**Background**
A rental firm hires out warehouse equipment by the week, for seasonal peaks. It wants a slim driverless pallet stacker that fetches, carries and stacks pallets without a driver. Units go from hirer to hirer by van, and are knocked by trolleys, pallets and other trucks.

**Goals**
- Lift 1,000 kg, centred 600 mm from the fork heels, by 1,600 mm within 25 s.
- Survive 250,000 lifts at full load.
- Travel at 1.3 m/s or more when empty. Stop within 0.6 m of braking, empty or laden, even if power fails.
- Turn within a radius of 1,350 mm.
- Work 10 hours on a charge, and recharge within 2.5 hours.
- Find its way without floor markers, among people and goods 1,800 mm high.
- Open at the front for service within 5 minutes, with hand tools.

**Constraints**
- Euro pallets, 1,200 by 800 mm, entered from the short side. The entry is 100 mm high, with openings from 72.5 to 300 mm either side of the middle. Pallets stand in rows with 50 mm between them.
- At most 1,900 mm long, 1,100 mm wide and 2,500 mm high with the forks down. Only sensors, warning lamps and their support may then rise above 1,850 mm, so that people see over the truck.
- At most 820 kg empty, for the van's tail lift.
- Dry indoor concrete, level, with steps of up to 5 mm; 5 to 40 °C.
- The firm's docks charge at 24 V and 105 A, through two power and two signal contacts on the truck's side, centred 333 mm above the floor.
- ISO 3691-4 for driverless trucks; ISO 13854 for finger gaps.
- 300 units a year. The maker is a steel fabrication and machining shop. It can't make dies or injection moulds.

## Design

## What the pallet and the load dictate

x runs from the steering axis toward the fork tips, and z up from the floor. The load's centre lies at x 951. I estimate the empty truck at 680 kg, with its centre of gravity at x 237. The load wheels, at x 1,000, then carry (680 × 237 + 1,000 × 951) / 1,000 = 1,112 kg. The nose carries the other 568 kg.

| Choice | Options | Decision |
|---|---|---|
| Support of the load | Counterweight; legs beside the pallet; legs under the forks | A counterweight needs over 820 kg. Legs beside the pallet don't fit a 50 mm gap. Legs under the forks |
| Mast | One stage; two stages | One stage would always stand about 2,390 high. Two stages stand 1,610 |
| Drive | Two driven wheels; one steered wheel | The load rollers can't swivel inside a 100 mm entry, so every turn centres on their line. Two fixed driven wheels would be dragged sideways. One steered wheel |
| Battery | Lead-acid; lithium iron phosphate | 5 kWh of lead-acid, at 30 Wh/kg, is 168 kg against 60, and could take the truck past 820 kg. Lithium |

With the wheel at ±90° the truck turns about the middle of the load rollers. The bumper's nose, at x −200, is the farthest point, so the radius is 1,200 mm.

## Forks that hide their own legs

Each fork is a channel of 8 mm plate, 180 wide and 70 high, that nests over its leg. Its top lies at 90, and the pair is 570 over both. That leaves 15 mm to each opening's outer edge.

At the heel each fork sees 4,905 N × 600 mm = 2.9 kNm. Two doublers, 30 by 10, raise the section modulus from about 20,000 to 38,000 mm³, and the stress falls from about 146 to 77 MPa. The weld toe governs life, so the front fillet's toes are ground. I estimate 340,000 full lifts there, still to be proved.

A leg carries 556 kg at rest, and more in a bend. One 580 kg roller leaves no margin, so two share it in a rocking bogie, at 278 kg each. The bogie rocks 5° each way, or 10 mm over its 120 mm pitch.

## Lifting 1,600 with an 800 stroke

A central ram raises the inner mast. Two leaf chains over its sheaves raise the carriage twice as far. The carriage weighs about 138 kg and the inner mast 80.

- **Ram force:** 2 × 1,138 × 9.81 + 80 × 9.81 = 23.1 kN, or 118 bar on the 50 mm bore. The ram gives 28 kN. Losses raise the pressure to an estimated 131 bar, and 137 cold; the relief valve opens at 152.
- **Chains:** 1,138 × 9.81 / 2 = 5.6 kN each, against 33 kN.
- **Sheaves:** each carries twice its chain's pull on two 6305 bearings, so 5.6 kN per bearing against a static 11.6.
- **Carriage rollers:** 9,810 N × 670 mm / 540 mm / 2 = 6.1 kN, and 6.4 with the carriage's own weight, against 10.3.

The ram's base stands still, so lifting doesn't flex the pressure hose. A check valve holds the load, and a burst valve sits in the ram's port.

## One wheel that drives, steers and brakes

| Axis | Needs | Has |
|---|---|---|
| Traction | Rolling at 2%: 330 N × 0.115 m = 38 Nm; 135 Nm with 0.5 m/s² laden | 4.8 Nm × 24 × 0.92 = 106 Nm; 300 peak; gearbox 400 |
| Steering at rest | 0.6 × 4.3 kN × 75 mm / 4 = 48 Nm | 150 Nm, set by the reducer's 30 Nm × 5 |

The spring-applied brake gives 10 Nm × 24 / 0.115 m = 2.1 kN. Empty, that is about 3 m/s². With the forks down the truck would tip at 9.81 × 237 / 586 = 4.0 m/s², with its centre of gravity an estimated 586 high. Raised forks lower that limit, so the control holds the truck to 0.3 m/s once they are more than 300 up.

Two casters steady the nose on sprung arms. Each spring presses with 31 N/mm × 20 mm = 620 N, so the drive wheel keeps about 4.3 kN when laden. The casters can drop 6 mm and rise 11.

## Seeing over goods and under the bumper

The navigation lidar tops a post at 2,247, above people and pallets. Two safety scanners hang at the sides under steel guards, with their windows from 51 to 86 above the floor, clear below the bumper. The moving mast's plates keep 25 mm from the post and its head, for fingers. So do the sheave pins: their screws are headless, as button heads would leave 22. The backrest posts pass the side panels' rear screws at 26; standing 5 nearer the nose, they would leave 21.

## What a shop without dies can make

| Pieces | Material | Process | What it asks of the shape |
|---|---|---|---|
| Chassis, masts, carriage | S355; a few sheet parts S235 | Laser or saw, forks bent on the brake, then welding | Flat plates and stock sections; seats reamed after welding |
| Drive plate | S355 | Laser, then milling | All pilots in one set-up |
| Panels, guards, head | S235 sheet | Laser and press brake | Straight bends |
| Axles and pins | C45 | Turning | Round, from bar |
| Sheaves, steering pinion | 16MnCr5 | Turning; the pinion hobbed; hardening | Ground bores |
| Front cover | ABS, 5 mm | Hot forming over a buck | Curved one way only |
| Deck | ABS | Thermoforming | Draft toward its rim |
| Charging block | Acetal | Milling | Two set-ups |

Motors, gearbox, slewing ring, rollers, ram, power pack, battery, drives, controllers and sensors are bought.

## Leads that climb 1,600

The carriage needs two leads, one for network and power and one for stop signals. A 15 mm energy chain carries them between back wall and carriage. Other cables climb through a wiring duct and grommets. The hose needs 75 mm bends, and drops through an opening that stays free with the drive unit in place.

## Building it, and opening it again

1. Weld and coat the frames; fit bogies and casters.
2. Lower the drive unit into its deck as one assembly.
3. Lower in the inner mast, fit the chain bracket and ram, lower in the carriage, then bolt on the crown with its sheaves.
4. Fit hose, power pack, battery and gear plate.
5. Fit post, panels, scanners, guards and bumper; the front cover goes on last.

Six screws free the front cover. Once unplugged and free of its four screws, the battery draws out toward the nose, and the drives face the mechanic.

## Check against the brief

| Target | Verdict |
|---|---|
| 1,000 kg at 600 mm, lifted 1,600 | To be tested under a proof load. Forks, chains, sheaves and rollers pass the sums above; mast channels, crown and chassis aren't worked out here |
| Within 25 s | Met: 16 s at 100 mm/s, which leaves 9 s for the slowed ends; only the ram's last 10 mm creep |
| 250,000 full lifts | To be tested; the estimate of 340,000 is for the fork heels' welds alone, and the other welds' life has to be worked out |
| 1.3 m/s | To be tested on dust, where braking may call for less. The drive gives 1.5 m/s: 3,000 rpm / 24 on a 230 wheel |
| Stop in 0.6 m | To be tested. The brake alone takes 0.37 m empty from 1.5 m/s, and 0.40 m laden from 1.0 m/s, to which the control must hold it |
| Turning radius 1,350 | Met: 1,200 |
| 10 hours | To be tested. The battery holds 5.0 kWh; electronics take about 1.3 |
| Recharge in 2.5 h | Not shown: 210 Ah / 105 A = 2 h at full current. The battery's maker must state the taper at the end, and the current it accepts at 5 °C |
| Navigation above 1,800 | Met with the mast down: the lidar's base is at 2,126. The raised mast hides part of its view to the rear; whether the truck still finds its way then has to be tested |
| Front open in 5 min | To be tested; six screws |
| Pallet entry and row gap | Met: 10 mm to spare in height, 15 at each outer side; nothing stands beside the pallet |
| 1,900 × 1,100 × 2,500 | Met: 1,721 × 988 × 2,247 |
| Only sensors, lamps and support above 1,850 | Met: the housing is 1,655 |
| 820 kg | To be weighed: 680 estimated, about 735 by adding up the pieces |
| 5 mm steps | Missed from a standing start, otherwise to be tested. Bogies and casters have the travel, but a laden start with both front rollers against a step takes about 3.0 kN, and the drive's peak gives 2.6. So the control must back off and take the step at 0.3 m/s: the truck then holds 76 J, and lifting the bogies 2.5 mm takes 27 |
| Dock contacts | Met: centred at 333 |
| 5 to 40 °C | To be tested: the lift with cold oil, and the drives' heat at 40 °C |
| Knocks and van transport | To be tested; the loads on guards, covers and post have to be worked out |
| 300 a year | No dies or injection moulds needed; the shop's hours per truck have to be worked out |
| Finger gap, ISO 13854 | Drawn with 25 at the sensor head and the top strip, the limit itself, and 26 at the side panels' rear screws. Build tolerances and roller play must be added up, and all three gaps widened by what these take. Missed under the lowered mast, which closes to 12 above the chassis; carriage and mast slide past each other 3 apart, and the forks close to 4 above the legs and 20 above the floor. All are still to be assessed. The lift must stand still while anyone is within reach of them. The legs hide people between them from the scanners, so safety sensors must watch there too. Which ones fit has to be worked out, and until they watch, the places where it lifts must be closed to people; how well the scanners cover the rest has to be tested |
| ISO 3691-4 | To be assessed |

These weak spots remain:
- Near the floor, only the fork tips' two narrow beams look directly behind a carried pallet, so the truck creeps at 0.3 m/s forks first. Safety sensors must cover the pallet's full width near the floor, however high the forks are, and which ones fit has to be worked out; until then, people must be shut out wherever it travels forks first.
- The bogies stand only 390 apart. Beyond an estimated 0.7 m/s² sideways the truck leans on a caster's stop, so the control must keep bends to 0.5.
- Braking needs a grip of about 0.5 before weight shifts onto the drive wheel. Dusty floors must be tried. If the truck overruns 0.6 m there, the control must lower its speed, perhaps below 1.3 m/s. That would miss the target, so the drive wheel would need a tyre with more grip.
- The chain anchors' slots must be compared with the chain maker's sheet before ordering.

The model that follows doesn't have the safety sensors between the legs and behind the pallet yet, nor the control's rules for laden speed, bends and steps. They, and the tests and assessments still open above, hold up its release.

design.py (build123d, millimetres) builds the pieces and their assembly, and ends with product, the parts list, where each made piece names the folder of its shop programs. Its other words: bodies: what moves as one, the first standing still; joins: how the copies of a body hold; joints: a tree, each at 0 in the pose drawn; stops: copies that meet at the end of a range; couples: gears, screws, belts and cables; rolls: how it runs on the floor; springs: their two ends; cables: drawn only; order: each copy with the way it comes from, and how far; show: about six seconds of the product at work; along: threaded on before the wire is fixed; carries: the load of its use; yearly: how many are made in a year; spec: the ratings, loads, sizes and flows of such a product; drives: what moves each axis; tools: tool points with their payload; unit: two parts of one bought reducer or screw. Part 1 of 6:

FILE: design.py
"""Slim driverless pallet stacker: 1,000 kg, 1,600 mm lift, one steered drive wheel, two-stage mast."""
import math
from functools import cache

from build123d import *

# x points to the fork tips; the origin lies on the floor under the steering axis.

SIDES = (-1, 1)  # copies come in this order: the charging side first
PX, NX, PY, NY, UP, DOWN = (1, 0, 0), (-1, 0, 0), (0, 1, 0), (0, -1, 0), (0, 0, 1), (0, 0, -1)
CLEAR = {3: 3.4, 4: 4.5, 5: 5.5, 6: 6.6, 8: 9, 10: 11, 12: 13.5, 16: 17.5}  # clearance holes, ISO 273 medium
PITCH = {3: 0.5, 4: 0.7, 5: 0.8, 6: 1, 8: 1.25, 10: 1.5, 12: 1.75, 16: 2}
LEAD_IN, DOWEL_PLAY = 0.5, 0.1  # the chamfer of seats and spigots; a dowel's play in the piece that is put on it
EDGE_BREAK = 0.3  # of the cut edges that a hand meets on plates too long to tumble
FINGER_GAP = 25  # ISO 13854: what rises behind the deck keeps this far from the top strip, the panels and the post

# Housing
NOSE, BACK, HALF, TOP = -165, 230, 416, 1655
FACE_R, FACE_ANGLE, CORNER_R = 750, 32, 20
FACE_X = NOSE + FACE_R
COVER_T, PANEL_T, PANEL_BEND_R = 5, 3, 4
PANEL_Y = HALF - COVER_T  # outside of the side panels
FRAME_Y, FRAME_BACK = PANEL_Y - PANEL_T, BACK - PANEL_T  # edges of the chassis plates
COVER_FOOT, COVER_NOTCH, COVER_STEP, COVER_SEAM = 270, (5, 435), (87, 683), (31, 780)
COVER_SCREW_X, COVER_SLOT = -10, 8.5  # the cover hangs on its top screws, and grows with heat along its lower slots
SKIRT_TOP, SKIRT_SCREW_Y, SKIRT_SCREW_Z = 285, 125, (165, 245)
SKIRT_SCREW_ANGLE = math.degrees(math.asin(SKIRT_SCREW_Y / (FACE_R - COVER_T)))
PANEL_FRONT, PANEL_RETURN_Y, PANEL_SCREW_Y = -22, 322, 370
PANEL_SLOT_X, PANEL_SLOT_W, PANEL_SLOTS_Z = 205, 6, ((192, 250), (425, 1020))
PANEL_FLOAT, PANEL_SEAM, PANEL_WASHER = 2, 3, (15, 5.3, 2)  # room for the weldment's tolerance round each screw, and under the top strip; DIN 7349 M5

# Deck, in its own axes: u up the slope, y across, w out of its face
DECK_X, DECK_Z, DECK_SLOPE = 155, 1653, 22
DECK = Location((DECK_X, 0, DECK_Z), (0, -DECK_SLOPE, 0))
DECK_T, DECK_RIM, DECK_EDGE_R, DECK_RECESS = 4, 20, 10, 3
DECK_LEAN, DECK_BORDER = (20, 3), (30, 24)  # at the nose, at the sides
DECK_SCREWS = [(u, s * y) for u, y in ((-25, 255), (-215, 290)) for s in SIDES]
BAND_W, BAND_GAP_Y, BAND_END = (-62, -DECK_RIM), (100, 122), 160  # the band's lower and upper edge
CARRIER_W, LED_W, LED_Y, LED_X = (-76, -DECK_RIM - 1), (-46, -36), (135, 370), (0, 140)
SPACER_D, DECK_SPACER_D, SPACER_L, DECK_FRAME_T = 22, 14, 16, 5
DECK_FRAME_W = -DECK_RECESS - DECK_T - SPACER_L
BRACKET_U, BRACKET_L, BRACKET_Y, BRACKET_HOLES, BRACKET_SCREW_Y = -110, 120, 368, 80, 382
SCREEN_U, SCREEN, SCREEN_H, SCREEN_CUT, SCREEN_CUT_R, SCREEN_HOLES = -131, (256, 280), 25, (224, 240), 8, (180, 262)
SCREEN_RESTS = (120, 270)  # four spacers prop the deck under the screen
BUTTON_HOLE, NUT_ROOM = 22.5, 34
NOSE_STOP_Z = 1485
STOPS_AT = [(-73, s * 325) for s in SIDES]
BUTTONS_AT = [(-64, -200), (-170, -237), (-143, -297), (-173, 254)]
KEY_AT, ISOLATOR_AT, SOCKET_AT = (-194, -178), (-150, 302), (-202, 200)
INDICATOR_AT, INDICATOR_HOLE = (-45, -158), 8.2

# Top strip, sensor post and head
STRIP_X, STRIP_T, STRIP_SCREW_Y, STRIP_SINK, STRIP_NOTCH_Y = 160, 12, 331, 27, 290
POST_X, POST, POST_WALL, POST_TOP = 195, (40, 200), 4, 2120
POST_BACK = POST_X + POST[0] / 2
POST_FOOT_T, POST_SCREWS, POST_SLOT = 12, [(190, s * 75) for s in SIDES], (188, 18, 90)
POST_DOWEL, POST_DOWELS = (6, 20), [(200, s * 60) for s in SIDES]
POST_COVER_Z, POST_COVER_H, POST_COVER_SCREW_X, POST_COVER_HOLES = 1867, 185, 203, 132
POST_WINDOW, POST_WINDOW_R, POST_COVER_SCREW_Y = (150, 130), 12, 80  # under the cover, to plug in the leads, and the cover's far screws beside it
POST_TOOLING = [(s * 70, z) for s in SIDES for z in (2020, 2100)]  # inside the head; they hold the post on the mill
FOOT_PLAY, CHEEK_PLAY, POST_COVER_PLAY = 1.5, 1, 2.5  # the tube is up to 1.6 wider or narrower (EN 10219): gaps round the foot, inside the head's cheeks and beside the cover's free flange
HEAD_X, HEAD_Z, HEAD_T, HEAD_CHAMFER = (75, 223), (2005, 2172), 2, (122, 2050)
HEAD_CHEEK_T, HOOD_PLAY = 4, 0.5  # on each side, of which the powder takes 0.16
HEAD_CHEEK_Y = POST[1] / 2 + CHEEK_PLAY + HEAD_CHEEK_T
HEAD_Y = HEAD_CHEEK_Y + HOOD_PLAY + HEAD_T
HEAD_SCREWS, HEAD_WINDOW = [(155, 2028), (198, 2028)], (104, 150)
LIDAR_X, LIDAR_TOP, LIDAR_SEAT_T, LIDAR_HOLES = 138, 2247, 6, (64, 64)
VISOR_AT, VISOR_TILT, VISOR_L, VISOR_SCREWS = (HEAD_X[0], 2048), 20, 52, [(s * 60, 2064) for s in SIDES]
CAMERA, CAMERA_HOLES_Y = (32, 165, 30), 50
YOKE_Z, YOKE_HALF, YOKE_T, YOKE_REACH, YOKE_H, YOKE_HOLES, YOKE_TILT = (1945, 1835), 53, 3, 44, 90, (60, 50), (25, 35)

# Bumper, scanner guards and charging plate
BUMPER_NOSE, BUMPER_R, BUMPER_HALF, BUMPER_INSET, BUMPER_T = -200, 950, 455, 10, 10  # its beam reaches in under the skirt
BUMPER_ANGLE = math.degrees(math.asin(BUMPER_HALF / BUMPER_R))
EDGE_T, EDGE_H = 15, 25  # a low profile, whose foot stays 5 above the scanners' windows
BUMPER_STRIP_T, EDGE_LEAD_HOLE, BUMPER_SCREWS = 8, 6, [(-100, 190), (-25, 388)]
GUARD_X, GUARD_FLARE, GUARD_Y, GUARD_Z, GUARD_T = (66, 178), 36, 494, (96, 156), 3
GUARD_SCREWS = [(88, 174), (156, 174)]
SKID_Z, SKID_T, SKID_FOOT = 34, 5, (104, 32)  # the foot's width, and its reach beyond the scanner's axis
SKID_LEG, SKID_SLOT = (70, 56), (38, 20)  # the leg's width, and how far inboard of that axis it stands
SCANNER_Y, SCANNER, SCANNER_TOP = 452, (64, 50, 96), 140  # across, and the heights of its case and of the whole
SCANNER_TURN, SCANNER_PCD, SCANNER_SOCKET, SCANNER_LEAD_Z = 10, 52, 42, 99  # turned so that its blind quarter lies on the chassis
SCANNER_BRACKET, SCANNER_BRACKET_T, SCANNER_BRACKET_HOLES, LEVEL_GAP = (100, 75), 4, 84, 2
CHARGE_X, CHARGE_Z, CHARGE_BLOCK, CHARGE_R, CHARGE_T = 132, 333, (190, 160), 6, 25
BAR_H, BAR_T, BAR_R, BAR_SUNK, BAR_PLAY, BAR_ROW = 25, 10, 4.5, 6, 0.4, 50
POWER_BAR_L, PILOT_BAR_L, PILOT_BAR_X, POWER_BAR_HOLES, PILOT_BAR_HOLES = 180, 64, 46, 120, 32
WASHER, BOLT_WASHER = (18, 6.4, 1.6), (20, 10.5, 2)  # ISO 7093 M6, ISO 7089 M10
CLINCH = {4: (5.4, 7.9), 5: (6.4, 8.7)}  # self-clinching nuts: hole and body
CHARGE_HOLES, CHARGE_NOTCH, CHARGE_SINK, TERMINAL_SINK = (166, 36), (178, 204), (10, 5.5), (19, 9)  # counterbores: diameter, depth
SLEEVE_D, SLEEVE_HOLE, SLEEVE_L = 12, 12.5, CHARGE_T - BAR_SUNK - TERMINAL_SINK[1]
TERMINAL_D, TERMINAL_PROUD, PALM_T, POWER_LUG, PILOT_LUG = 16, 13, 2, (14, 10, 36), (11, 4, 24)  # lugs: width of the palm, diameter of the lead, length
TERMINAL_L = CHARGE_T - BAR_SUNK + TERMINAL_PROUD

# Chassis
LEG_Y, LEG_GAP, LEG_T, LEG_Z, LEG_TIP, RISER_X = 195, 72, 25, (20, 78), 1150, (130, 227)
LEG_CAP_T, LEG_TIE_W, LEG_TIE_PITCH, FOOT_T, RAM_FOOT_T = 6, 30, 240, 20, 25
LEG_IN, LEG_OUT = LEG_Y - LEG_GAP / 2 - LEG_T, LEG_Y + LEG_GAP / 2 + LEG_T
LEG_TOOLING = [(sum(RISER_X) / 2, 250), (LEG_TIP - 25, 55)]  # hold a leg bar on the router
ROLLER_X, ROLLER_D, ROLLER_W, AXLE_D, AXLE_GROOVE_D, AXLE_GROOVE_W = 1000, 80, 58, 20, 17, 9
# Two rollers of 580 kg share each leg's load through a rocking bogie: 555 kg at rest, 830 with the load off centre in a bend
TANDEM, BOGIE_T, BOGIE_H, BOGIE_CROWN, BOGIE_TAIL, BOGIE_ROCK = 120, 5, 40, 28, (115, 7), 5  # its tails stop under the leg's ties
BOGIE_BARREL_D, BOGIE_SPIGOT_D, BOGIE_HOLE, AXLE_LAND_D = 32, 28, 28.3, 20.04  # each roller's axle is pressed into one plate by its land
SEAT_D = 46.98  # the outer rings of the 6204 bearings turn, and are pressed in
PIN_PLAY = 0.02  # of axles and pins, in reamed holes and in bearing rings that stand still
PIN_D = AXLE_D - PIN_PLAY
END_PLAY, CLIP_PLAY = 1, 0.4  # of rollers, sheaves and arms between welded plates, and of their pins' circlips outside these
BOGIE_W = LEG_GAP - END_PLAY
BEARING_D, BEARING_W, RING_D, RING_BORE, RING_W = 47, 14, 27, 20.25, 4  # 6204 and its spacer ring
WING_Z, WING_T, LEDGE, LEDGE_Y = 116, 12, 18, 190
WING_TOP, BUMPER_Z = WING_Z + WING_T, WING_Z - BUMPER_T
FLOOR_Z, FLOOR_T = 293, 15  # the drive deck
FLOOR_TOP = FLOOR_Z + FLOOR_T
WALL_X, WALL_T, SILL_T, SILL_X = 200, 10, 8, -25
RIB_Z, RIB_T, RIB_Y, RIB_X = (630, 1400), 12, 210, 166
TAB_Y, TAB_W, TAB_L, TAB_PLAY = 130, 40, 8, 1  # each rib's two tabs lie on the lower edges of slots in the back wall, which set its height
COVER_SCREW_Z = (FLOOR_Z + FLOOR_T / 2, *(z + RIB_T / 2 for z in RIB_Z))
SKIRT_POST, TOP_LUG, EDGE_TAPS = (20, 25), (40, 80, 32), (17, 14)  # flat bars, and the depths of tapped holes
RIB_POST_AT = (-85, 240)  # two flat bars prop the lower rib under the battery
DUCT_AT, DUCT_D = (172, 348), 40  # cable and hose way behind each mast channel
LEAD_HOLE, LEAD_Y, EDGE_LEAD_AT, SCANNER_LEAD_AT = 20, 95, (-62, 330), (138, 360)  # an M12 plug passes the hole; its grommet is slit
HOSE_X, PORT_Z, HOSE_D, HOSE_R, ELBOW_DROP, G38 = 172, 105, 13, 75, 62, (16.66, 1.337)  # hose DN6, EN 857, and its least bend radius; ports G3/8
HOSE_WAY_X, HOSE_WAY_W = (150, 190), 84  # open through drive plate and drive deck; a hose end, 26 by 74 over nut and ferrule, passes upright

# Casters: they swivel behind the lines from the scanners to the bumper's nose
CASTER_AT, CASTER_H, CASTER_D, CASTER_W, CASTER_TRAIL = (60, 265), 140, 80, 40, 26
CASTER_PLATE, CASTER_HOLES, CASTER_ROOM = (82, 104), (60, 80), 6
ARM_T, ARM_W, ARM_END, ARM_SWING = 15, 100, 340, (-4.5, 8)  # the caster drops 6 until the arm's tail lies on the base wing, and rises 11 until the spring seats meet
PIVOT_Y, PIVOT_Z, BARREL_D, BUSH_D, BUSH_L, LUG_T = 187, CASTER_H + ARM_T / 2, 36, 23, 20, 15
SEAT_T, SEAT_PILOT, SEAT_BOSS, SEAT_DIMPLE, DIMPLE_D = 8, (36, 6), (24, 30), 4, 16.5  # pilot and boss: diameter, height
SPRING_D, SPRING_WIRE, SPRING_COILS, SPRING_FREE, SPRING_FITTED = 50, 6, 5, 92, 72  # 31 N/mm: 620 N on a level floor, 430 to 960 over the travel, so the drive wheel keeps its grip
SPRING_Z = CASTER_H + ARM_T + SEAT_T

# Drive and steering
WHEEL_D, WHEEL_W, WHEEL_PCD = 230, 75, 80
AXLE_Z = WHEEL_D / 2
SPUR_RATIO, BEVEL_RATIO, LAY_Y, REDUCER_RATIO = 24 / 7, 7, 78, 40
MODULE, RING_TEETH, PINION_TEETH, BACKLASH = 2.5, 100, 20, 0.15
PINION_R, PINION_ANGLE = MODULE * (RING_TEETH + PINION_TEETH) / 2, -45
PINION_Z, PINION_W, PINION_BORE, KEY_W, KEYWAY_TO = 278, 28, 20, 6, 12.8
TACHO_Z, TACHO_W, TACHO_BORE, TACHO_KEY_W, TACHO_KEYWAY_TO = 286, 16, 10, 3, 6.4
END_WASHER_T = 3  # each pinion is keyed, and a screw and washer clamp it against its shaft's shoulder
DRIVE_T, DRIVE_BOLTS = 20, [(x, s * 185) for s in SIDES for x in (-90, -5, 80)]
DRIVE_TOP = FLOOR_TOP + DRIVE_T
DRIVE_DOWEL, DRIVE_DOWELS = (8, 30), [(-48, s * 185) for s in SIDES]
TOOLING_HOLES = [(x, s * y) for s in SIDES for x, y in ((-95, 140), (40, 175))]  # hold the drive plate on the mill
RING_Z, RING_H, RING_PCD, CASE_PCD, CASE_BOLTS, CASE_FLANGE_T = 275, 29, 170, 220, (30, 150, 210, 270, 330), 13
RACE_D, RACE_SINK = 196, 2  # the slewing ring is centred in a recess under the drive plate
MOTOR_PILOT, MOTOR_PCD, MOTOR_L, BRAKE_L, BRAKE_PCD, ENCODER_HOLES = 110, 145, 200, 45, 100, 72
REDUCER_PILOT, REDUCER_HOLES, TACHO_PILOT, TACHO_HOLES = 60, 64, 36, 48
STEER_RANGE, LIMIT_R, LIMIT_ANGLE, STOP_ANGLE = 90, 140, 85, 70  # the flag trips a switch at 92 degrees; the lug meets a stop at 94
LUG_W, FLAG_W, FLAG_TOP, SWITCH_GAP = 60, 14, 290, 2

# Mast
CHANNEL, CHANNEL_WALL = (83, 36), 10
OUTER_X, OUTER_Y, OUTER_TOP = 183, 316, 1610  # y: the back of the web
STIFFENER, STIFFENER_Z = (20, 35), (WING_TOP, RIB_Z[1] + RIB_T)  # a flat bar on each outer channel's front flange doubles its stiffness
STIFFENER_X = OUTER_X - CHANNEL[0] / 2 - STIFFENER[0]
INNER_X, INNER_Y, INNER_Z = POST_BACK + FINGER_GAP + CHANNEL[0] / 2, 262, (100, 1580)
STROKE, MAST_PLATE_T, HUB_D, MAST_ROLLER_D = 800, 15, 30, 62.5
UNDERRUN, OVERRUN = 3, 20  # the ram ends its stroke first: so much is left to the carriage's stops
MAST_ROLLER_Z, CARRIAGE_ROLLER_Z, ROLLER_REACH = (170, 760), (140, 680), 29  # the rated load puts 6.4 kN on each carriage roller, and 680 MPa on its track
MAST_PLATE_Y = OUTER_Y - CHANNEL_WALL - ROLLER_REACH  # outer faces of the plates that carry the rollers
CHEEK_Y, LANE_Y = INNER_Y - CHANNEL_WALL - ROLLER_REACH, MAST_PLATE_Y - MAST_PLATE_T - 6
TIE_Z, TIE_T, CHEEK_TOP = (135, 235), 10, CARRIAGE_ROLLER_Z[1] + 35
SHEAVE_PIN_D, SHEAVE_BEARING_D, SHEAVE_BEARING_W, SHEAVE_SEAT_D, SHEAVE_RING = 25, 62, 17, 61.98, (34, 25.25, 3)  # 6305, which carries 5.6 kN of its static 11.6, and its spacer ring
CROWN_Z, CROWN_T, CROWN_GAP = 1430, 8, 2 * (SHEAVE_BEARING_W + SHEAVE_RING[2]) + RING_W + END_PLAY
CROWN_END_Z, CROWN_END_T, CROWN_HOLES = CHEEK_TOP + STROKE + OVERRUN, 20, (24, 0)  # the crown is shallow at its ends, where the carriage's cheeks and rollers rise beside it
SHEAVE_Y, SHEAVE_Z, SHEAVE_D, SHEAVE_RIM_D, SHEAVE_W, SHEAVE_GROOVE_W, SHEAVE_ROOT_R = 115, 1490, 78, 100, 40, 22, 1
SHEAVE_BORE, CENTRE_FLANGE = 55, (54.4, 2)  # between the bearings, where a flange keeps their spacer on the axis
CHAIN_D = 12  # leaf chain BL434, 33 kN
CHAIN_Y = (SHEAVE_Y - (SHEAVE_D + CHAIN_D) / 2, SHEAVE_Y + (SHEAVE_D + CHAIN_D) / 2)  # fixed strand, carriage strand
PIN_HEAD, CLIP_GROOVE_D, CLIP_T, CLIP_GROOVE_W = (30, 3), 19, 1.2, 1.3  # DIN 471, 20 mm
SHEAVE_PIN_HEAD, SHEAVE_CLIP_D = (36, 3), 23.9  # DIN 471, 25 mm
PIN_LOCK, SHEAVE_LOCK = PIN_HEAD[0] / 2, SHEAVE_PIN_HEAD[0] / 2  # an M5 screw in a notch of the head keeps the pin from turning; the sheave pins' are headless, for the finger gap
RAM_D, RAM_BORE, ROD_D, RAM_TOP, ROD_SEAT_Z, ROD_SEAT_T = 60, 50, 36, 1130, 1440, 25
SHELF_Z, SHELF_T, ANCHOR_BACK_T, GUSSET_Y, GUSSET_T = 1060, 20, 12, 36, 10
ANCHOR_BOLT_Y, ANCHOR_BOLT_Z = 110, (1110, 1180)  # their heads lie between the chains' strands, above the backrest
ANCHOR_STUD, ANCHOR_HEAD, ANCHOR_RELIEF = (16, 70), (28, 25), 5
COMB_SLOTS, COMB_SLOT, COMB_PITCH, COMB_DEPTH, ANCHOR_PIN, CHAIN_PIN_D = 2, 4.4, 6.35, 13, (5.1, 19), 5.08  # clevis for BL434, ISO 4347; the pin's hole, and its height
KEEPER, KEEPER_Z = (4, 24), -63  # a spring pin across the stud, under its nut
CHAIN_LUG_Z, ANCHOR_SET, WIRE_AT, WIRE_Y, WIRE_HOLES = 420, 18, (280, 95), 114, (56, 0)
LOOP_AT, LOOP_HOLE, LOOP_SAG, JUNCTION_AT, JUNCTION_HOLES = (-185, 1225), 26, 3, (-125, 330), (0, 88)  # where the carriage's leads leave the wall, and their box
LOOP_D, LOOP_OFF, LOOP_FOOT = 15, 12, 300  # the energy chain: its height, how far its middle lies off wall and heel plate, and its lowest point
CLAMP_Z, CLAMP_SIZE, CLAMP_HOLES = (1170, 365), (40, 20, 22), (28, 0)  # its ends, on the wall and on the carriage
LOOP_GUIDE, LOOP_GUIDE_WALL, LOOP_GUIDE_Z = (35, 20), 4, (350, 1150)
MAST_SWITCHES = [(-90, TIE_Z[0] + 10), (-90, TIE_Z[1] + STROKE - 10)]  # each starts the last 10 mm, where the pump drive or the lowering valve lets the ram creep
MAST_SWITCH_X = INNER_X - CHANNEL[0] / 2 - 6  # the rated load bends the mast's tie 3 nearer

# Carriage and forks (570 over both, for a Euro pallet)
HEEL_X, HEEL_T, HEEL_TOP, REST_PLATE_T, CARRIAGE_Z, CARRIAGE_HALF = INNER_X + CHANNEL[0] / 2 + 3, 25, 630, 6, (25, 1040), 400
HEEL_RIB, HEEL_RIB_T = (60, 250), 12  # its depth and its top
HEEL_CORNER_R, REST_PITCH = 2, 136  # the pitch is that of the backrest plate's windows
REST, REST_X, REST_WALL, REST_CAP_T, REST_CAP_L, REST_HOLE, REST_HOLE_AT = (80, 40), 301, 3, 4, 100, 10, (308, 655)  # the posts keep the finger gap from the panels' rear screws
FORK_L, FORK_W, FORK_H, FORK_TOP, FORK_T, FORK_BEND_R = 1195, 180, 70, 90, 8, 18
FORK_SET_IN = 8  # of a fork's end from the heel plate's back: its rear fillet lies in the notch, clear of the mast
REST_TOOLING, FORK_TOOLING = [(s * 1.5 * REST_PITCH, (HEEL_TOP + CARRIAGE_Z[1] - REST_CAP_T) / 2) for s in SIDES], [(x, 0) for x in (400, 950)]  # hold the backrest plate and a fork on the router
FORK_NOSE_L, FORK_TIP_W, TIP_SLOPE, TIP_DROP, TIP_SETBACK = 180, 70, 80, 15, 12  # the nose narrows from the full width; its top falls and its foot rises by the drop
NOSE_T, TIP_SENSOR_Z, TIP_SENSOR_HOLE, ROLLER_WINDOW, DOUBLER = 5, 52, 18.5, (TANDEM + ROLLER_D, 70), (500, 30, 10)
CONDUIT_D, CONDUIT_WALL, CONDUIT_X, CONDUIT_Z = 12, 1, (347, 1300), 58  # for the tip sensor's lead
CONDUIT_Y = LEG_Y - FORK_W / 2 + FORK_T + CONDUIT_D / 2
HEEL_SENSORS, PALLET_CAMERA_Z, PALLET_CAMERA_HOLES = [(s * 160, 125) for s in SIDES], 160, 116

# Hydraulics and electrics
PACK_AT, PACK_HOLES, PACK_PORT, PACK_VALVE, PACK_TIES = (45, 312), (120, 106), (68, 30, 50), (-50, 10, 44), [(-45, 0), (45, 0)]
PACK_SENSOR, G14 = (0, -58, 50), (13.16, 1.337)
TANK_D, TANK_L = 120, 290  # 2.5 litres of oil; the ram takes 1.6
BUFFER_D, BUFFER_H, BUFFER_STUD = 30, 20, 20
TRAY_T, TRAY_BOLTS = 8, [(x, s * 226) for s in SIDES for x in (-70, 110)]
BATTERY_X, BATTERY, BATTERY_HOLES = 28, (265, 360, 330), (200, 386)
BATTERY_SOCKETS = [(-35, 130), (-85, 130), (-85, 80), (-85, -130), (-35, -130)]  # plus, minus twice, and plus and minus for charging
TRUNK, TRUNK_WALL, TRUNK_Z, TRUNK_SCREW_Z = (100, 80), 2, (660, 950), (700, 910)  # wiring duct over the lower rib's free opening
TRUNK_EXIT = (-9, 814)  # where the charging lead leaves its wall
GEAR_T, GEAR_HALF, GEAR_Z, EAR_T = 6, 245, (1000, 1392), 4
GEAR_X = WALL_X - SPACER_L - GEAR_T
GEAR_BOLTS = [(s * 225, z) for s in SIDES for z in (1018, 1374)]
# Units on the gear plate, seen from the nose: places, and the spacing of their screws
TRACTION_DRIVE_AT, TRACTION_DRIVE_HOLES = (150, 1125), (146, 130)
STEERING_DRIVE_AT, STEERING_DRIVE_HOLES = (20, 1125), (50, 138)
PUMP_DRIVE_AT, PUMP_DRIVE_HOLES = (-118, 1182), (100, 92)
CONTACTORS_AT, CONTACTOR_HOLES = [(-58, 1078), (-212, 1182)], (0, 76)  # line, pump
FUSES_AT, FUSE_HOLES = [(-105, 1078), (-140, 1078), (-34, 1182)], (0, 84)  # main, control, pump
STEERING_FUSE_AT = (20, 1022)  # it lies level
HORN_AT, HORN_HOLES = (-200, 1078), (72, 0)
RAIL_AT, RAIL_L, RAIL_HOLES = (100, 1295), 260, (236, 0)
RAIL_UNITS = {"Safety controller": (185, 45), "Converter": (125, 55), "Ethernet switch": (65, 45), "Radio": (10, 35)}  # place, width
BOARD_AT, BOARD, BOARD_R, BOARD_HOLES, BOARD_PROPS, PILLAR_L = (-140, 1295), (130, 100, 1.6), 3, (120, 90), (0, 66), 10
PLUG_PITCH, PLUG_ROW, PLUG_ROWS = 14, 42, (("valve", "horn", "battery", "high", "low", "bus", "supply"), ("fan", "far band", "lamp", "button 4", "near band", "button 1", "button 2", "button 3"))
# Units on the back wall, seen from the nose
CHARGE_CONTACTOR_AT, CHARGE_FUSE_AT = (228, 830), (228, 935)
COMPUTER_AT, COMPUTER_HOLES, COMPUTER_SOCKETS = (0, 1490), (206, 90), (30, 15, -30)
FAN_AT, FAN_HOLES, FAN_H, GRILLE_T = (-185, 1490), (71.5, 71.5), 25, 2


# ---------------------------------------------------------------- sketching aids
def outline(*corners):
    """A face through corners (x, y) or (x, y, radius)."""
    points, edges, ends = [Vector(c[0], c[1]) for c in corners], [], []
    for k, (here, corner) in enumerate(zip(points, corners)):
        back, on = (points[k - 1] - here).normalized(), (points[(k + 1) % len(points)] - here).normalized()
        radius, half = corner[2] if len(corner) > 2 else 0, math.radians(back.get_angle(on)) / 2
        ends.append([here + way * (radius / math.tan(half)) for way in (back, on)])
        if radius:
            edges.append(Edge.make_three_point_arc(ends[k][0], here + (back + on).normalized() * (radius / math.sin(half) - radius), ends[k][1]))
    edges += [Edge.make_line(ends[k - 1][1], ends[k][0]) for k in range(len(ends))]
    return Face(Wire(edges))


def both(*corners, about="x"):
    """Corners of one half, followed by their mirror image."""
    flip = (1, -1) if about == "x" else (-1, 1)
    return [*corners, *((flip[0] * c[0], flip[1] * c[1], *c[2:]) for c in reversed(corners))]


def bent(t, radius, *line):
    """The section of a sheet that is bent along a line, with the metal on the line's left."""
    points = [Vector(*p) for p in line]
    lefts = [Vector(a.Y - b.Y, b.X - a.X).normalized() for a, b in zip(points, points[1:])]
    near, far = [], []
    for point, a, b in zip(points, [lefts[0], *lefts], [*lefts, lefts[-1]]):
        turn, other = round(a.cross(b).Z, 6), point + (a + b) * (t / (1 + a.dot(b)))
        near.append((point.X, point.Y, (radius + t * (turn > 0)) * bool(turn)))
        far.append((other.X, other.Y, (radius + t * (turn < 0)) * bool(turn)))
    return outline(*near, *reversed(far))


def pattern(spacing, at=(0, 0)):
    """Two or four places about a middle."""
    return [(at[0] + a, at[1] + b) for a in sorted({-spacing[0] / 2, spacing[0] / 2}) for b in sorted({-spacing[1] / 2, spacing[1] / 2})]


def polar(radius, *angles, at=(0, 0)):
    return [(at[0] + radius * math.cos(math.radians(a)), at[1] + radius * math.sin(math.radians(a))) for a in angles]


def mirrored(*places):
    return [(x, s * y) for s in SIDES for x, y in places]


def holes(d, places):
    with Locations(*places):
        Circle(d / 2, mode=Mode.SUBTRACT)


def window(x0, x1, y0, y1, radius):
    with Locations(((x0 + x1) / 2, (y0 + y1) / 2)):
        RectangleRounded(abs(x1 - x0), abs(y1 - y0), radius, mode=Mode.SUBTRACT)


def aim(at, way):
    """A place whose z points this way."""
    return Plane(at, z_dir=way).location


def drill(d, depth, way, *places):
    """Holes that enter at these places; they end in the drill's point."""
    with Locations(*(aim(p, way) for p in places)):
        add(Solid.revolve(Plane.XZ * outline((0, 0), (d / 2, 0), (d / 2, depth), (0, depth + 0.3 * d)), 360, Axis.Z), mode=Mode.SUBTRACT)


def block(x0, x1, y0, y1, z0, z1, mode=Mode.ADD):
    with Locations(((x0 + x1) / 2, (y0 + y1) / 2, (z0 + z1) / 2)):
        Box(abs(x1 - x0), abs(y1 - y0), abs(z1 - z0), mode=mode)


def rod(d, z0, z1, places=((0, 0),), mode=Mode.ADD):
    with Locations(*((x, y, (z0 + z1) / 2) for x, y in places)):
        Cylinder(d / 2, abs(z1 - z0), mode=mode)


def turned(*profile, mode=Mode.ADD):
    """Revolves a profile of (radius, z) about z."""
    revolve(Plane.XZ * outline(*profile), Axis.Z, mode=mode)


def lead_ins(edges, *diameters):
    """Chamfers the round ones of these edges that have one of the diameters."""
    chamfer(edges.filter_by(GeomType.CIRCLE).filter_by(lambda edge: edge.is_closed and round(2 * edge.radius, 2) in diameters), LEAD_IN)


def gear(teeth):
    """An involute wheel of 20 degrees with a tooth on +x."""
    pitch = MODULE * teeth / 2
    base, tip, root = pitch * math.cos(math.radians(20)), pitch + MODULE, pitch - 1.25 * MODULE
    roll = lambda r: math.tan(a := math.acos(min(base / r, 1))) - a
    half = lambda r: (math.pi * MODULE / 2 - BACKLASH) / (2 * pitch) + roll(pitch) - roll(r)
    foot, edges = max(base, root + 0.3 * MODULE), []
    for k in range(teeth):
        at = lambda r, a: Vector(r * math.cos(a + k * math.tau / teeth), r * math.sin(a + k * math.tau / teeth))
        heel = half(foot) + 0.2 * MODULE / root
        for s in SIDES:
            edges.append(Edge.make_three_point_arc(*(at(r, s * half(r)) for r in (foot, pitch, tip))))
            edges.append(Edge.make_three_point_arc(at(foot, s * half(foot)), at(root + 0.4 * (foot - root), s * (0.8 * half(foot) + 0.2 * heel)), at(root, s * heel)))
        edges.append(Edge.make_three_point_arc(at(tip, -half(tip)), at(tip, 0), at(tip, half(tip))))
        edges.append(Edge.make_three_point_arc(at(root, heel), at(root, math.pi / teeth), at(root, math.tau / teeth - heel)))
    return Face(Wire(edges))


def face_x(y, inset=0):
    """Where the housing's curved face, or a parallel to it, lies at this y."""
    return FACE_X - math.sqrt((FACE_R - inset) ** 2 - y ** 2)


def deck_z(x, w):
    """The height at x of a plane w above the deck."""
    return DECK_Z + (x - DECK_X) * math.tan(math.radians(DECK_SLOPE)) + w / math.cos(math.radians(DECK_SLOPE))


def plan(inset, back):
    """The housing's outline from above, from x = back round the nose and back again: the arc, a short flat and a corner on each side."""
    radius, corner, half, angle = FACE_R - inset, CORNER_R - inset, HALF - inset, math.radians(FACE_ANGLE)
    on, inward = Vector(math.sin(angle), math.cos(angle)), Vector(math.cos(angle), -math.sin(angle))
    arc_end = Vector(FACE_X, 0) - inward * radius
    flat_end = arc_end + on * ((half - corner * (1 - math.sin(angle)) - arc_end.Y) / on.Y)
    corner_end = flat_end + inward * corner + Vector(0, corner)
    left = [Edge.make_line(arc_end, flat_end), Edge.make_tangent_arc(flat_end, on, corner_end), Edge.make_line(corner_end, (back, half))]
    nose = Edge.make_three_point_arc((arc_end.X, -arc_end.Y), (NOSE + inset, 0), arc_end)
    return Wire([nose, *left, *(e.mirror(Plane.XZ) for e in left)])


def skin(inset, t, keep, *cuts):
    """A sheet that follows the housing's upright wall at this inset: what lies in keep, less the cuts. Its edges are square to it."""
    surface = Shell(Shell.extrude(plan(inset, BACK), (0, 0, TOP)).intersect(keep).faces())
    surface = Shell(surface.cut(*cuts).faces()) if cuts else surface
    front = surface.faces().sort_by(Axis.X)[0]
    return Solid.thicken(surface, math.copysign(t, front.normal_at().X))


def through(face, plane, start, end):
    """The prism of a face on a plane, between two offsets."""
    return Solid.extrude(plane.offset(start) * face, plane.z_dir * (end - start))


def belt(w, x0, x1, y0=-HALF - 1, y1=HALF + 1):
    """The room between two planes parallel to the deck."""
    return through(outline((x0, deck_z(x0, w[0])), (x1, deck_z(x1, w[0])), (x1, deck_z(x1, w[1])), (x0, deck_z(x0, w[1]))), Plane.XZ, -y1, -y0)


def trimmed(section, sweep, keep, t, side):
    """A bent sheet with square edges: the surface that a line sweeps, as far as it lies in keep, thickened toward a side."""
    surface = Shell(Shell.extrude(section, sweep).intersect(keep).faces())
    return Solid.thicken(surface, math.copysign(t, surface.faces()[0].normal_at().dot(Vector(side))))


def on_face(angle, inset, z):
    """A place on the curved face, with z pointing outward."""
    out = Vector(-math.cos(math.radians(angle)), math.sin(math.radians(angle)))
    return Plane(Vector(FACE_X, 0, z) + out * (FACE_R - inset), x_dir=UP, z_dir=out).location


def flat(z, side=1, t=0):
    """Places a level plate with its underside at z; on the near side it is turned over."""
    return Pos(0, 0, z) if side > 0 else Location((0, 0, z + t), (180, 0, 0))


def along(side, y, t):
    """Places a plate drawn in (x, z) with its outer face y from the middle."""
    return Location((0, y if side > 0 else t - y, 0), (90, 0, 0))


def across(x):
    """Places a plate drawn in (y, z) with its front face at x."""
    return Plane.YZ.offset(x).location


def facing(x):
    """Places what is drawn as seen from the nose, standing on a wall at x."""
    return Plane((x, 0, 0), x_dir=NY, z_dir=NX).location


# ---------------------------------------------------------------- places that follow from the sizes
SKIRT_SCREWS = [on_face(s * SKIRT_SCREW_ANGLE, COVER_T, z) for s in SIDES for z in SKIRT_SCREW_Z]
STRIP_SCREWS = mirrored((OUTER_X, STRIP_SCREW_Y))
PANEL_UNITS = [*STOPS_AT, *BUTTONS_AT, KEY_AT, ISOLATOR_AT, SOCKET_AT]
SCREEN_SCREWS, FRAME_SCREWS = pattern(SCREEN_HOLES, (SCREEN_U, 0)), mirrored(*pattern((BRACKET_HOLES, 0), (BRACKET_U, BRACKET_SCREW_Y)))
DECK_HOLES = {BUTTON_HOLE: PANEL_UNITS, INDICATOR_HOLE: [INDICATOR_AT], CLEAR[5]: DECK_SCREWS, CLEAR[4]: SCREEN_SCREWS}
POST_COVER_SCREWS = {way: [(x, y, POST_COVER_Z + s * POST_COVER_HOLES / 2) for s in SIDES]  # on the tube, by the way that their heads face
                     for way, x, y in ((NY, POST_COVER_SCREW_X, -POST[1] / 2), (PX, POST_BACK, POST_COVER_SCREW_Y))}
YOKE_SCREWS = [p for z in YOKE_Z for p in pattern(YOKE_HOLES, (0, z))]
VISOR = Location((HEAD_X[0] + HEAD_T, 0, VISOR_AT[1]), (0, -VISOR_TILT, 0)) * Pos(-VISOR_L / 2 - 4, 0, -HEAD_T)  # under the visor's middle
POST_LEADS = (POST_TOP - 30, VISOR_AT[1] - 20, *YOKE_Z)
GUARD_MID = sum(GUARD_X) / 2
SCANNER_AT, SCANNER_BRACKET_TOP = (0, SCANNER_Y - PANEL_Y), SCANNER_TOP + LEVEL_GAP + SCANNER_BRACKET_T  # from the guard's middle
SCANNER_SCREWS = lambda turn=0, at=(0, 0): polar(SCANNER_PCD / 2, *(angle + turn for angle in (90, 210, 330)), at=at)
LEVELLING_SCREWS, WING_SCREWS = SCANNER_SCREWS(60, SCANNER_AT), pattern((SCANNER_BRACKET_HOLES, 0), (0, WING_Z + WING_T / 2))
BUMPER_CENTRE = Vector(BUMPER_NOSE + BUMPER_R, 0, BUMPER_Z - 7)  # at the height of the safety edge's lead
EDGE_LEAD_WAY = (BUMPER_CENTRE - (EDGE_LEAD_AT[0], -EDGE_LEAD_AT[1], BUMPER_CENTRE.Z)).normalized()
EDGE_LEAD_END = BUMPER_CENTRE - EDGE_LEAD_WAY * (BUMPER_R - EDGE_T)
CHARGE = Plane((CHARGE_X, -PANEL_Y, CHARGE_Z), x_dir=PX, z_dir=NY).location
CHARGE_SCREWS = pattern(CHARGE_HOLES, (CHARGE_X, CHARGE_Z))
BARS = {POWER_BAR_L: pattern((0, 2 * BAR_ROW)), PILOT_BAR_L: pattern((2 * PILOT_BAR_X, 0))}
BAR_SCREWS = [p for length, spacing in ((POWER_BAR_L, POWER_BAR_HOLES), (PILOT_BAR_L, PILOT_BAR_HOLES)) for at in BARS[length] for p in pattern((spacing, 0), at)]
LIVE_SCREWS = {BAR_SCREWS[k]: way for k, way in ((2, 0), (1, 90), (5, 90), (6, 90))}  # one screw of each bar takes a lug, which points this way
PLAIN_SCREWS = [p for p in BAR_SCREWS if p not in LIVE_SCREWS]
DRIVE_PINION_AT, TACHO_AT = polar(PINION_R, PINION_ANGLE, -PINION_ANGLE)
RING_SCREWS, MOTOR_SCREWS = polar(RING_PCD / 2, *range(30, 360, 60)), polar(MOTOR_PCD / 2, *range(45, 360, 90))
REDUCER_SCREWS = polar(REDUCER_HOLES / math.sqrt(2), *range(0, 360, 90), at=DRIVE_PINION_AT)
TACHO_SCREWS = polar(TACHO_HOLES / math.sqrt(2), *range(0, 360, 90), at=TACHO_AT)
STEER_STOPS, STEER_LIMITS = polar(LIMIT_R, -STOP_ANGLE, STOP_ANGLE), polar(LIMIT_R, -LIMIT_ANGLE, LIMIT_ANGLE)
WHEEL_SCREWS, BRAKE_SCREWS = polar(WHEEL_PCD / 2, *range(90, 450, 72)), polar(BRAKE_PCD / 2, 90, 210, 330)
GEAR_SCREWS = [p for at, spacing in ((TRACTION_DRIVE_AT, TRACTION_DRIVE_HOLES), (STEERING_DRIVE_AT, STEERING_DRIVE_HOLES), (PUMP_DRIVE_AT, PUMP_DRIVE_HOLES), *((a, CONTACTOR_HOLES) for a in CONTACTORS_AT),
                                     *((a, FUSE_HOLES) for a in FUSES_AT), (STEERING_FUSE_AT, FUSE_HOLES[::-1]), (HORN_AT, HORN_HOLES)) for p in pattern(spacing, at)]
WALL_SCREWS = pattern(COMPUTER_HOLES, COMPUTER_AT) + pattern(CONTACTOR_HOLES, CHARGE_CONTACTOR_AT) + pattern(FUSE_HOLES, CHARGE_FUSE_AT)
ANCHOR_BOLTS = [(s * ANCHOR_BOLT_Y, z) for s in SIDES for z in ANCHOR_BOLT_Z]
CROWN_SCREWS = pattern(CROWN_HOLES, (INNER_X, (CROWN_END_Z + INNER_Z[1]) / 2))
SHEAVE_SEATS, SHEAVE_LOCKS = (pattern((2 * SHEAVE_Y, 0), (0, SHEAVE_Z + up)) for up in (0, SHEAVE_LOCK))
PIVOT_GRIP = ARM_W + END_PLAY + 2 * LUG_T
LOAD_BEARING_Y, BOGIE_SEATS = (BOGIE_W - END_PLAY) / 2 - BOGIE_T - RING_W - BEARING_W, pattern((TANDEM, 0))
SPUR_R = (LAY_Y / (1 + SPUR_RATIO), LAY_Y * SPUR_RATIO / (1 + SPUR_RATIO))
BOARD_SCREWS = pattern(BOARD_HOLES) + pattern(BOARD_PROPS)
PILLARS = [(BOARD_AT[0] + a, BOARD_AT[1] + b) for a, b in BOARD_SCREWS]
PLUGS = {name: (PLUG_PITCH * (k - 3.5), s * PLUG_ROW) for s, row in zip(SIDES, PLUG_ROWS) for k, name in enumerate(row)}
WALL_CLAMP_SCREWS, HEEL_CLAMP_SCREWS = (pattern(CLAMP_HOLES, (LOOP_AT[0], z)) for z in CLAMP_Z)
WALL_TAPS = [(-a, z) for a, z in WALL_SCREWS + pattern(FAN_HOLES, FAN_AT)] + WALL_CLAMP_SCREWS
HEEL_TAPS = pattern((PALLET_CAMERA_HOLES, 0), (0, PALLET_CAMERA_Z)) + pattern(JUNCTION_HOLES, JUNCTION_AT) + HEEL_CLAMP_SCREWS
STIFFENER_Y = OUTER_Y - STIFFENER[1] / 2
ELBOW_REACH = INNER_X - 53 - HOSE_X  # from the burst valve's end
WHEEL_AXIS = Location((0, 0, AXLE_Z), (-90, 0, 0))


# ---------------------------------------------------------------- covers
def make_front_cover():
    (x0, z0), (x1, z1), (x2, z2), front = COVER_NOTCH, COVER_STEP, COVER_SEAM, NOSE - 10
    side = outline((front, COVER_FOOT), (x0, COVER_FOOT, 5), (x0, z0, 5), (x1, z0, 5), (x1, z1, 60), (x2, z2, 60), (x2, deck_z(x2, BAND_W[0] - 1), 3), (front, deck_z(front, BAND_W[0] - 1)))
    with BuildPart() as cover:
        add(skin(0, COVER_T, through(side, Plane.XZ, -HALF - 1, HALF + 1)))
        with BuildSketch(Plane.XZ):
            with Locations(*((COVER_SCREW_X, z) for z in COVER_SCREW_Z[:-1])):
                SlotOverall(COVER_SLOT, CLEAR[5], rotation=90)
            with Locations((COVER_SCREW_X, COVER_SCREW_Z[-1])):
                Circle(CLEAR[5] / 2)
        extrude(amount=HALF + 1, both=True, mode=Mode.SUBTRACT)
    return cover.part


def make_skirt():
    side = outline((NOSE, WING_TOP), (COVER_NOTCH[0], WING_TOP), (COVER_NOTCH[0], SKIRT_TOP), (NOSE, SKIRT_TOP))
    with BuildPart() as skirt:
        add(skin(COVER_T, PANEL_T, through(side, Plane.XZ, -HALF, HALF)))
        with Locations(*SKIRT_SCREWS):
            Cylinder(CLEAR[8] / 2, 4 * PANEL_T, mode=Mode.SUBTRACT)
    return skirt.part


def side_panel():
    """The panel on the +y side, with its return behind the mast."""
    step, under, top = BAND_END + 1, CARRIER_W[0] - 1, TOP - STRIP_T - PANEL_SEAM
    with BuildPart() as panel:
        with BuildSketch():
            add(bent(PANEL_T, PANEL_BEND_R, (BACK, PANEL_RETURN_Y), (BACK, PANEL_Y), (PANEL_FRONT, PANEL_Y)))
        extrude(amount=TOP)
        with BuildSketch(Plane.XZ):
            add(outline((COVER_NOTCH[0] + 1, WING_TOP), (BACK, WING_TOP), (BACK, top), (step, top), (step, deck_z(step, under), 1), (PANEL_FRONT, deck_z(PANEL_FRONT, under)),
                        (PANEL_FRONT, SKIRT_TOP + 1), (COVER_NOTCH[0] + 1, SKIRT_TOP + 1, 1)))
            holes(5 + 2 * PANEL_FLOAT, [(COVER_SCREW_X, z) for z in COVER_SCREW_Z])
            holes(6 + 2 * PANEL_FLOAT, GUARD_SCREWS)
            for low, high in PANEL_SLOTS_Z:
                with Locations((PANEL_SLOT_X, (low + high) / 2)):
                    SlotOverall(high - low, PANEL_SLOT_W, rotation=90, mode=Mode.SUBTRACT)
        extrude(amount=-HALF, mode=Mode.INTERSECT)
        drill(5 + 2 * PANEL_FLOAT, PANEL_T, NX, *((BACK, PANEL_SCREW_Y, z) for z in COVER_SCREW_Z))
    return panel.part


def make_plain_panel():
    return side_panel()


def make_charging_panel():
    with BuildPart() as panel:
        add(side_panel().mirror(Plane.XZ))
        with BuildSketch(Plane.XZ.offset(FRAME_Y)):  # for the charging leads
            with Locations((CHARGE_X, CHARGE_Z)):
                RectangleRounded(POWER_BAR_HOLES + WASHER[0] + 8, 2 * BAR_ROW + WASHER[0] + 8, 8)
        extrude(amount=PANEL_T, mode=Mode.SUBTRACT)
        drill(CLINCH[5][0], PANEL_T, PY, *((x, -PANEL_Y, z) for x, z in CHARGE_SCREWS))
    return panel.part


def band_gap(more):
    """The black middle of the nose between the two light bands, wider at its top."""
    z = [deck_z(face_x(y), w) for y, w in zip(BAND_GAP_Y, BAND_W)]
    lean = (BAND_GAP_Y[1] - BAND_GAP_Y[0]) / (z[1] - z[0])
    return through(outline(*both((BAND_GAP_Y[0] + more - 20 * lean, z[0] - 20), (BAND_GAP_Y[1] + more + 20 * lean, z[1] + 20), about="y")), Plane.YZ, NOSE - 10, 0)

def light_band(side):
    with BuildPart() as band:
        add(skin(0, COVER_T, belt((BAND_W[0], BAND_W[1] - 1), NOSE - 10, BAND_END, *sorted((side * 50, side * (HALF + 1)))) - band_gap(0.5)))
    return band.part


def make_near_light_band():
    return light_band(-1)


def make_far_light_band():
    return light_band(1)


def make_stop_plate():
    with BuildPart() as plate:
        add(skin(0, COVER_T, belt((BAND_W[0], BAND_W[1] - 1), NOSE - 10, 0) & band_gap(-0.5)))
        drill(BUTTON_HOLE, 2 * COVER_T, PX, (NOSE - 1, 0, NOSE_STOP_Z))
    return plate.part


def make_light_carrier():
    """Carries the light bands, with two slots behind each for its LED strips and a notch for the stop button's nut"""
    wide = (LED_W[0] - 1, LED_W[1] + 1)
    slots = [belt(wide, NOSE - 10, PANEL_FRONT, *sorted((s * (LED_Y[0] - 3), s * (LED_Y[1] + 3)))) for s in SIDES] + [belt(wide, LED_X[0] - 6, LED_X[1] + 6)]
    with BuildPart() as carrier:
        add(skin(COVER_T, PANEL_T, belt(CARRIER_W, NOSE - 10, BAND_END), *slots))
        with BuildSketch(Plane.YZ.offset(NOSE)):
            add(slab(-NUT_ROOM / 2, NUT_ROOM / 2, NOSE_STOP_Z - NUT_ROOM / 2, TOP, 6))
        extrude(amount=2 * COVER_T, mode=Mode.SUBTRACT)
    return carrier.part


def deck_outline(w, nose, sides, back, corner, shoulders=0):
    """The deck's outline at the height w, drawn in from the rim's at the nose and the sides, and further at the shoulders."""
    slope = math.radians(DECK_SLOPE)
    u = lambda y: (face_x(y) - DECK_X - DECK_RIM * math.sin(slope)) / math.cos(slope) + nose
    half = HALF - sides
    with BuildSketch() as sketch:
        with BuildLine():
            arc = ThreePointArc((u(half) + shoulders, -half), (u(0), 0), (u(half) + shoulders, half))
            Polyline(arc @ 1, (back, half), (back, -half), arc @ 0)
        make_face()
        fillet(sketch.vertices().group_by(Axis.X)[0], corner)
    return sketch.face().moved(Pos(0, 0, w))


def deck_body(wall, below=0):
    """The deck as a solid (wall 0) or the room under it, running on behind its rear edge. The sheet thins a little over the rim."""
    lean = lambda w, k: DECK_LEAN[k] * (w + DECK_RIM) / DECK_RIM + wall * math.hypot(1, DECK_LEAN[k] / DECK_RIM)
    floor, border = -DECK_RECESS - wall, [a + b for a, b in zip(DECK_LEAN, DECK_BORDER)]
    with BuildPart() as body:
        loft([deck_outline(w, lean(w, 0) - 0.06 * wall, lean(w, 1), 40, CORNER_R + 4 - 0.7 * wall, wall / 4) for w in (-DECK_RIM - below, -0.94 * wall)], ruled=True)
        fillet(body.faces().sort_by(Axis.Z)[-1].edges().sort_by(Axis.X)[:-1], DECK_EDGE_R - wall)
        loft([deck_outline(w, *(b + floor - w - wall / 2 + DECK_RECESS for b in border), 50, CORNER_R + wall) for w in (floor, 1)], ruled=True, mode=Mode.SUBTRACT)
        fillet([e for e in body.edges(Select.NEW).group_by(Axis.Z)[-1] if e.center().X < 39], DECK_RECESS + 3 - wall)
    return body.part


def make_deck():
    with BuildPart() as deck:
        add(deck_body(0))
        add(deck_body(DECK_T, 1), mode=Mode.SUBTRACT)
        split(bisect_by=Plane.YZ, keep=Keep.BOTTOM)
        with BuildSketch():
            with Locations((SCREEN_U, 0)):
                RectangleRounded(*SCREEN_CUT, SCREEN_CUT_R)
            for d, places in DECK_HOLES.items():
                with Locations(*places):
                    Circle(d / 2)
        extrude(amount=-DECK_RIM, mode=Mode.SUBTRACT)
    return deck.part


def make_deck_frame():
    """Welded inside the light carrier; its spacers carry the deck and the screen."""
    with BuildPart() as frame:
        with BuildSketch():
            add(outline(*both((12, 300, 10), (-12, 324, 10), (-12, FRAME_Y), (-205, FRAME_Y), (-280, 270, 20))))
            window(SCREEN_U - SCREEN_CUT[0] / 2 - 2, SCREEN_U + SCREEN_CUT[0] / 2 + 8, -SCREEN_CUT[1] / 2 - 2, SCREEN_CUT[1] / 2 + 2, SCREEN_CUT_R)
            for s in SIDES:  # for the buttons
                add(outline(*((u, s * y, 10) for u, y in ((-33, 147), (-33, 180), (-45, 215), (-45, 350), (-195, 350), (-195, 245), (-225, 225), (-225, 147)))), mode=Mode.SUBTRACT)
            holes(5, DECK_SCREWS)
            holes(CLEAR[5], FRAME_SCREWS)
        extrude(amount=DECK_FRAME_T)
    return frame.part


def make_deck_bracket():
    """Its top is z = 0, and the face that is welded to the side panel y = 0."""
    with BuildPart() as bracket:
        with BuildSketch(Plane.YZ):
            add(bent(DECK_FRAME_T, 5, (0, -85), (0, 0), (BRACKET_Y - FRAME_Y, 0)))
        extrude(amount=BRACKET_L / 2, both=True)
        drill(5, DECK_FRAME_T, DOWN, *((u, y, 0) for u, y in pattern((BRACKET_HOLES, 0), (0, BRACKET_SCREW_Y - FRAME_Y))))
    return bracket.part


def sleeve(outer, bore, length):
    with BuildPart() as part:
        turned((bore / 2, 0), (outer / 2 - 0.4, 0), (outer / 2, 0.4), (outer / 2, length - 0.4), (outer / 2 - 0.4, length), (bore / 2, length))
    return part.part


def make_deck_spacer():
    return sleeve(DECK_SPACER_D, CLEAR[5], SPACER_L)


def make_spacer():
    return sleeve(SPACER_D, CLEAR[10], SPACER_L)


def make_top_strip():
    """Where the inner mast rises behind it, it ends flush with the post."""
    with BuildPart() as strip:
        with BuildSketch():
            add(outline(*both((STRIP_X, PANEL_Y, 2), (BACK, PANEL_Y, PANEL_BEND_R + PANEL_T), (BACK, PANEL_RETURN_Y, 10), (POST_BACK, STRIP_NOTCH_Y, 10))))
            holes(CLEAR[8], POST_SCREWS)
            holes(POST_DOWEL[0], POST_DOWELS)
            with Locations((POST_SLOT[0], 0)):
                SlotOverall(POST_SLOT[2], POST_SLOT[1], rotation=90, mode=Mode.SUBTRACT)
        extrude(amount=STRIP_T)
        with Locations(*((x, y, STRIP_T) for x, y in STRIP_SCREWS)):
            CounterSinkHole(CLEAR[12] / 2, STRIP_SINK / 2, counter_sink_angle=90)
    return strip.part


# ---------------------------------------------------------------- sensor post
def box_tube(size, wall, length):
    with BuildSketch() as section:
        RectangleRounded(*size, 2 * wall)
        RectangleRounded(size[0] - 2 * wall, size[1] - 2 * wall, wall, mode=Mode.SUBTRACT)
    return Solid.extrude(section.face(), (0, 0, length))


def make_post():
    front = -POST[0] / 2
    with BuildPart() as post:
        add(box_tube(POST, POST_WALL, POST_TOP - TOP))
        drill(4, POST_WALL, PX, *((front, y, z - TOP) for y, z in YOKE_SCREWS))
        drill(LEAD_HOLE, POST_WALL, PX, *((front, 0, z - TOP) for z in POST_LEADS))  # leads
        drill(CLEAR[6], POST[0], PX, *((front, y, z - TOP) for y, z in POST_TOOLING))
        for s in SIDES:  # for the tips of the hood's rear screws
            drill(CLEAR[6], POST_WALL, (0, -s, 0), *((x - POST_X, s * POST[1] / 2, z - TOP) for x, z in HEAD_SCREWS[1:]))
        for way, places in POST_COVER_SCREWS.items():
            drill(4, POST_WALL, -Vector(way), *((x - POST_X, y, z - TOP) for x, y, z in places))
        with BuildSketch(Plane.YZ.offset(-front)):
            with Locations((0, POST_COVER_Z - TOP)):
                RectangleRounded(*POST_WINDOW[::-1], POST_WINDOW_R)
        extrude(amount=-POST_WALL, mode=Mode.SUBTRACT)
    return post.part


def make_post_cover():
    """Shuts the window in the post's back. It is screwed to the back and the near side; its far flange stands free, whatever the tube's width."""
    near, far = -POST[1] / 2, POST[1] / 2 + POST_COVER_PLAY
    with BuildPart() as cover:
        with BuildSketch(Plane.XY.offset(POST_COVER_Z)):
            add(bent(HEAD_T, HEAD_T, (POST_X, far), (POST_BACK, far), (POST_BACK, near), (POST_X, near)))
        extrude(amount=POST_COVER_H / 2, both=True)
        for way, places in POST_COVER_SCREWS.items():
            drill(CLEAR[5], HEAD_T, way, *places)  # a size up, for the bend between them
    return cover.part


def make_post_foot():
    """Drops into the raw tube and lies against its back wall; the weld fills the gap on the other three sides."""
    with BuildPart() as foot:
        with BuildSketch():
            with Locations((POST_X + FOOT_PLAY / 2, 0)):
                RectangleRounded(POST[0] - 2 * POST_WALL - FOOT_PLAY, POST[1] - 2 * (POST_WALL + FOOT_PLAY), 2 * POST_WALL)
            window(POST_X - POST[0], POST_SLOT[0] + POST_SLOT[1] / 2 + 2, -POST_SLOT[2] / 2, POST_SLOT[2] / 2, 6)
            holes(8, POST_SCREWS)
            holes(POST_DOWEL[0] + DOWEL_PLAY, POST_DOWELS)
        extrude(amount=POST_FOOT_T)
    return foot.part


def make_head_cheek():
    """Hangs from the lidar seat, welded flush with its edge and clear of the tube: the seat alone sets the width that the hood slides over.
    The hood's screws then spring its foot out against the hood, which takes 200 N."""
    front, rear, foot = HEAD_X[0] + 12, POST_BACK - 2 * POST_WALL, HEAD_Z[0] + 10
    with BuildPart() as cheek:
        with BuildSketch():
            add(outline((front, POST_TOP), (front, HEAD_CHAMFER[1] + 6, 5), (HEAD_CHAMFER[0] + 8, foot, 5), (rear, foot, 3), (rear, POST_TOP)))
            holes(4, HEAD_SCREWS)
        extrude(amount=HEAD_CHEEK_T)
    return cheek.part


def make_lidar_seat():
    with BuildPart() as seat:
        with BuildSketch():
            add(outline(*both((HEAD_X[0] + 9, HEAD_CHEEK_Y, 3), (POST_BACK, HEAD_CHEEK_Y, 3))))
            holes(CLEAR[4], pattern(LIDAR_HOLES, (LIDAR_X, 0)))
            holes(24, [(LIDAR_X, 0)])
        extrude(amount=LIDAR_SEAT_T)
    return seat.part


def make_head_hood():
    (front, rear), (foot, top) = HEAD_X, HEAD_Z
    with BuildPart() as hood:
        with BuildSketch(Plane.XY.offset(foot)):
            add(bent(HEAD_T, HEAD_T, (rear, HEAD_Y), (front, HEAD_Y), (front, -HEAD_Y), (rear, -HEAD_Y)))
        extrude(amount=top - HEAD_T - foot)
        with BuildSketch(Plane.XZ):
            add(outline((front, top), (front, HEAD_CHAMFER[1]), (front + 12, HEAD_CHAMFER[1]), (HEAD_CHAMFER[0], foot, 10), (rear, foot, 3), (rear, top)))
            holes(CLEAR[4], HEAD_SCREWS)
        extrude(amount=HEAD_Y, both=True, mode=Mode.INTERSECT)
        drill(CLEAR[4], HEAD_T, PX, *((front, y, z) for y, z in VISOR_SCREWS))
    return hood.part


def make_head_top():
    with BuildPart() as top:
        with BuildSketch():
            add(outline(*both((HEAD_X[0], HEAD_Y, 2 * HEAD_T), (HEAD_X[1], HEAD_Y, 1))))
            with Locations((LIDAR_X + 4, 0)):
                RectangleRounded(*HEAD_WINDOW, 6, mode=Mode.SUBTRACT)
        extrude(amount=HEAD_T)
    return top.part
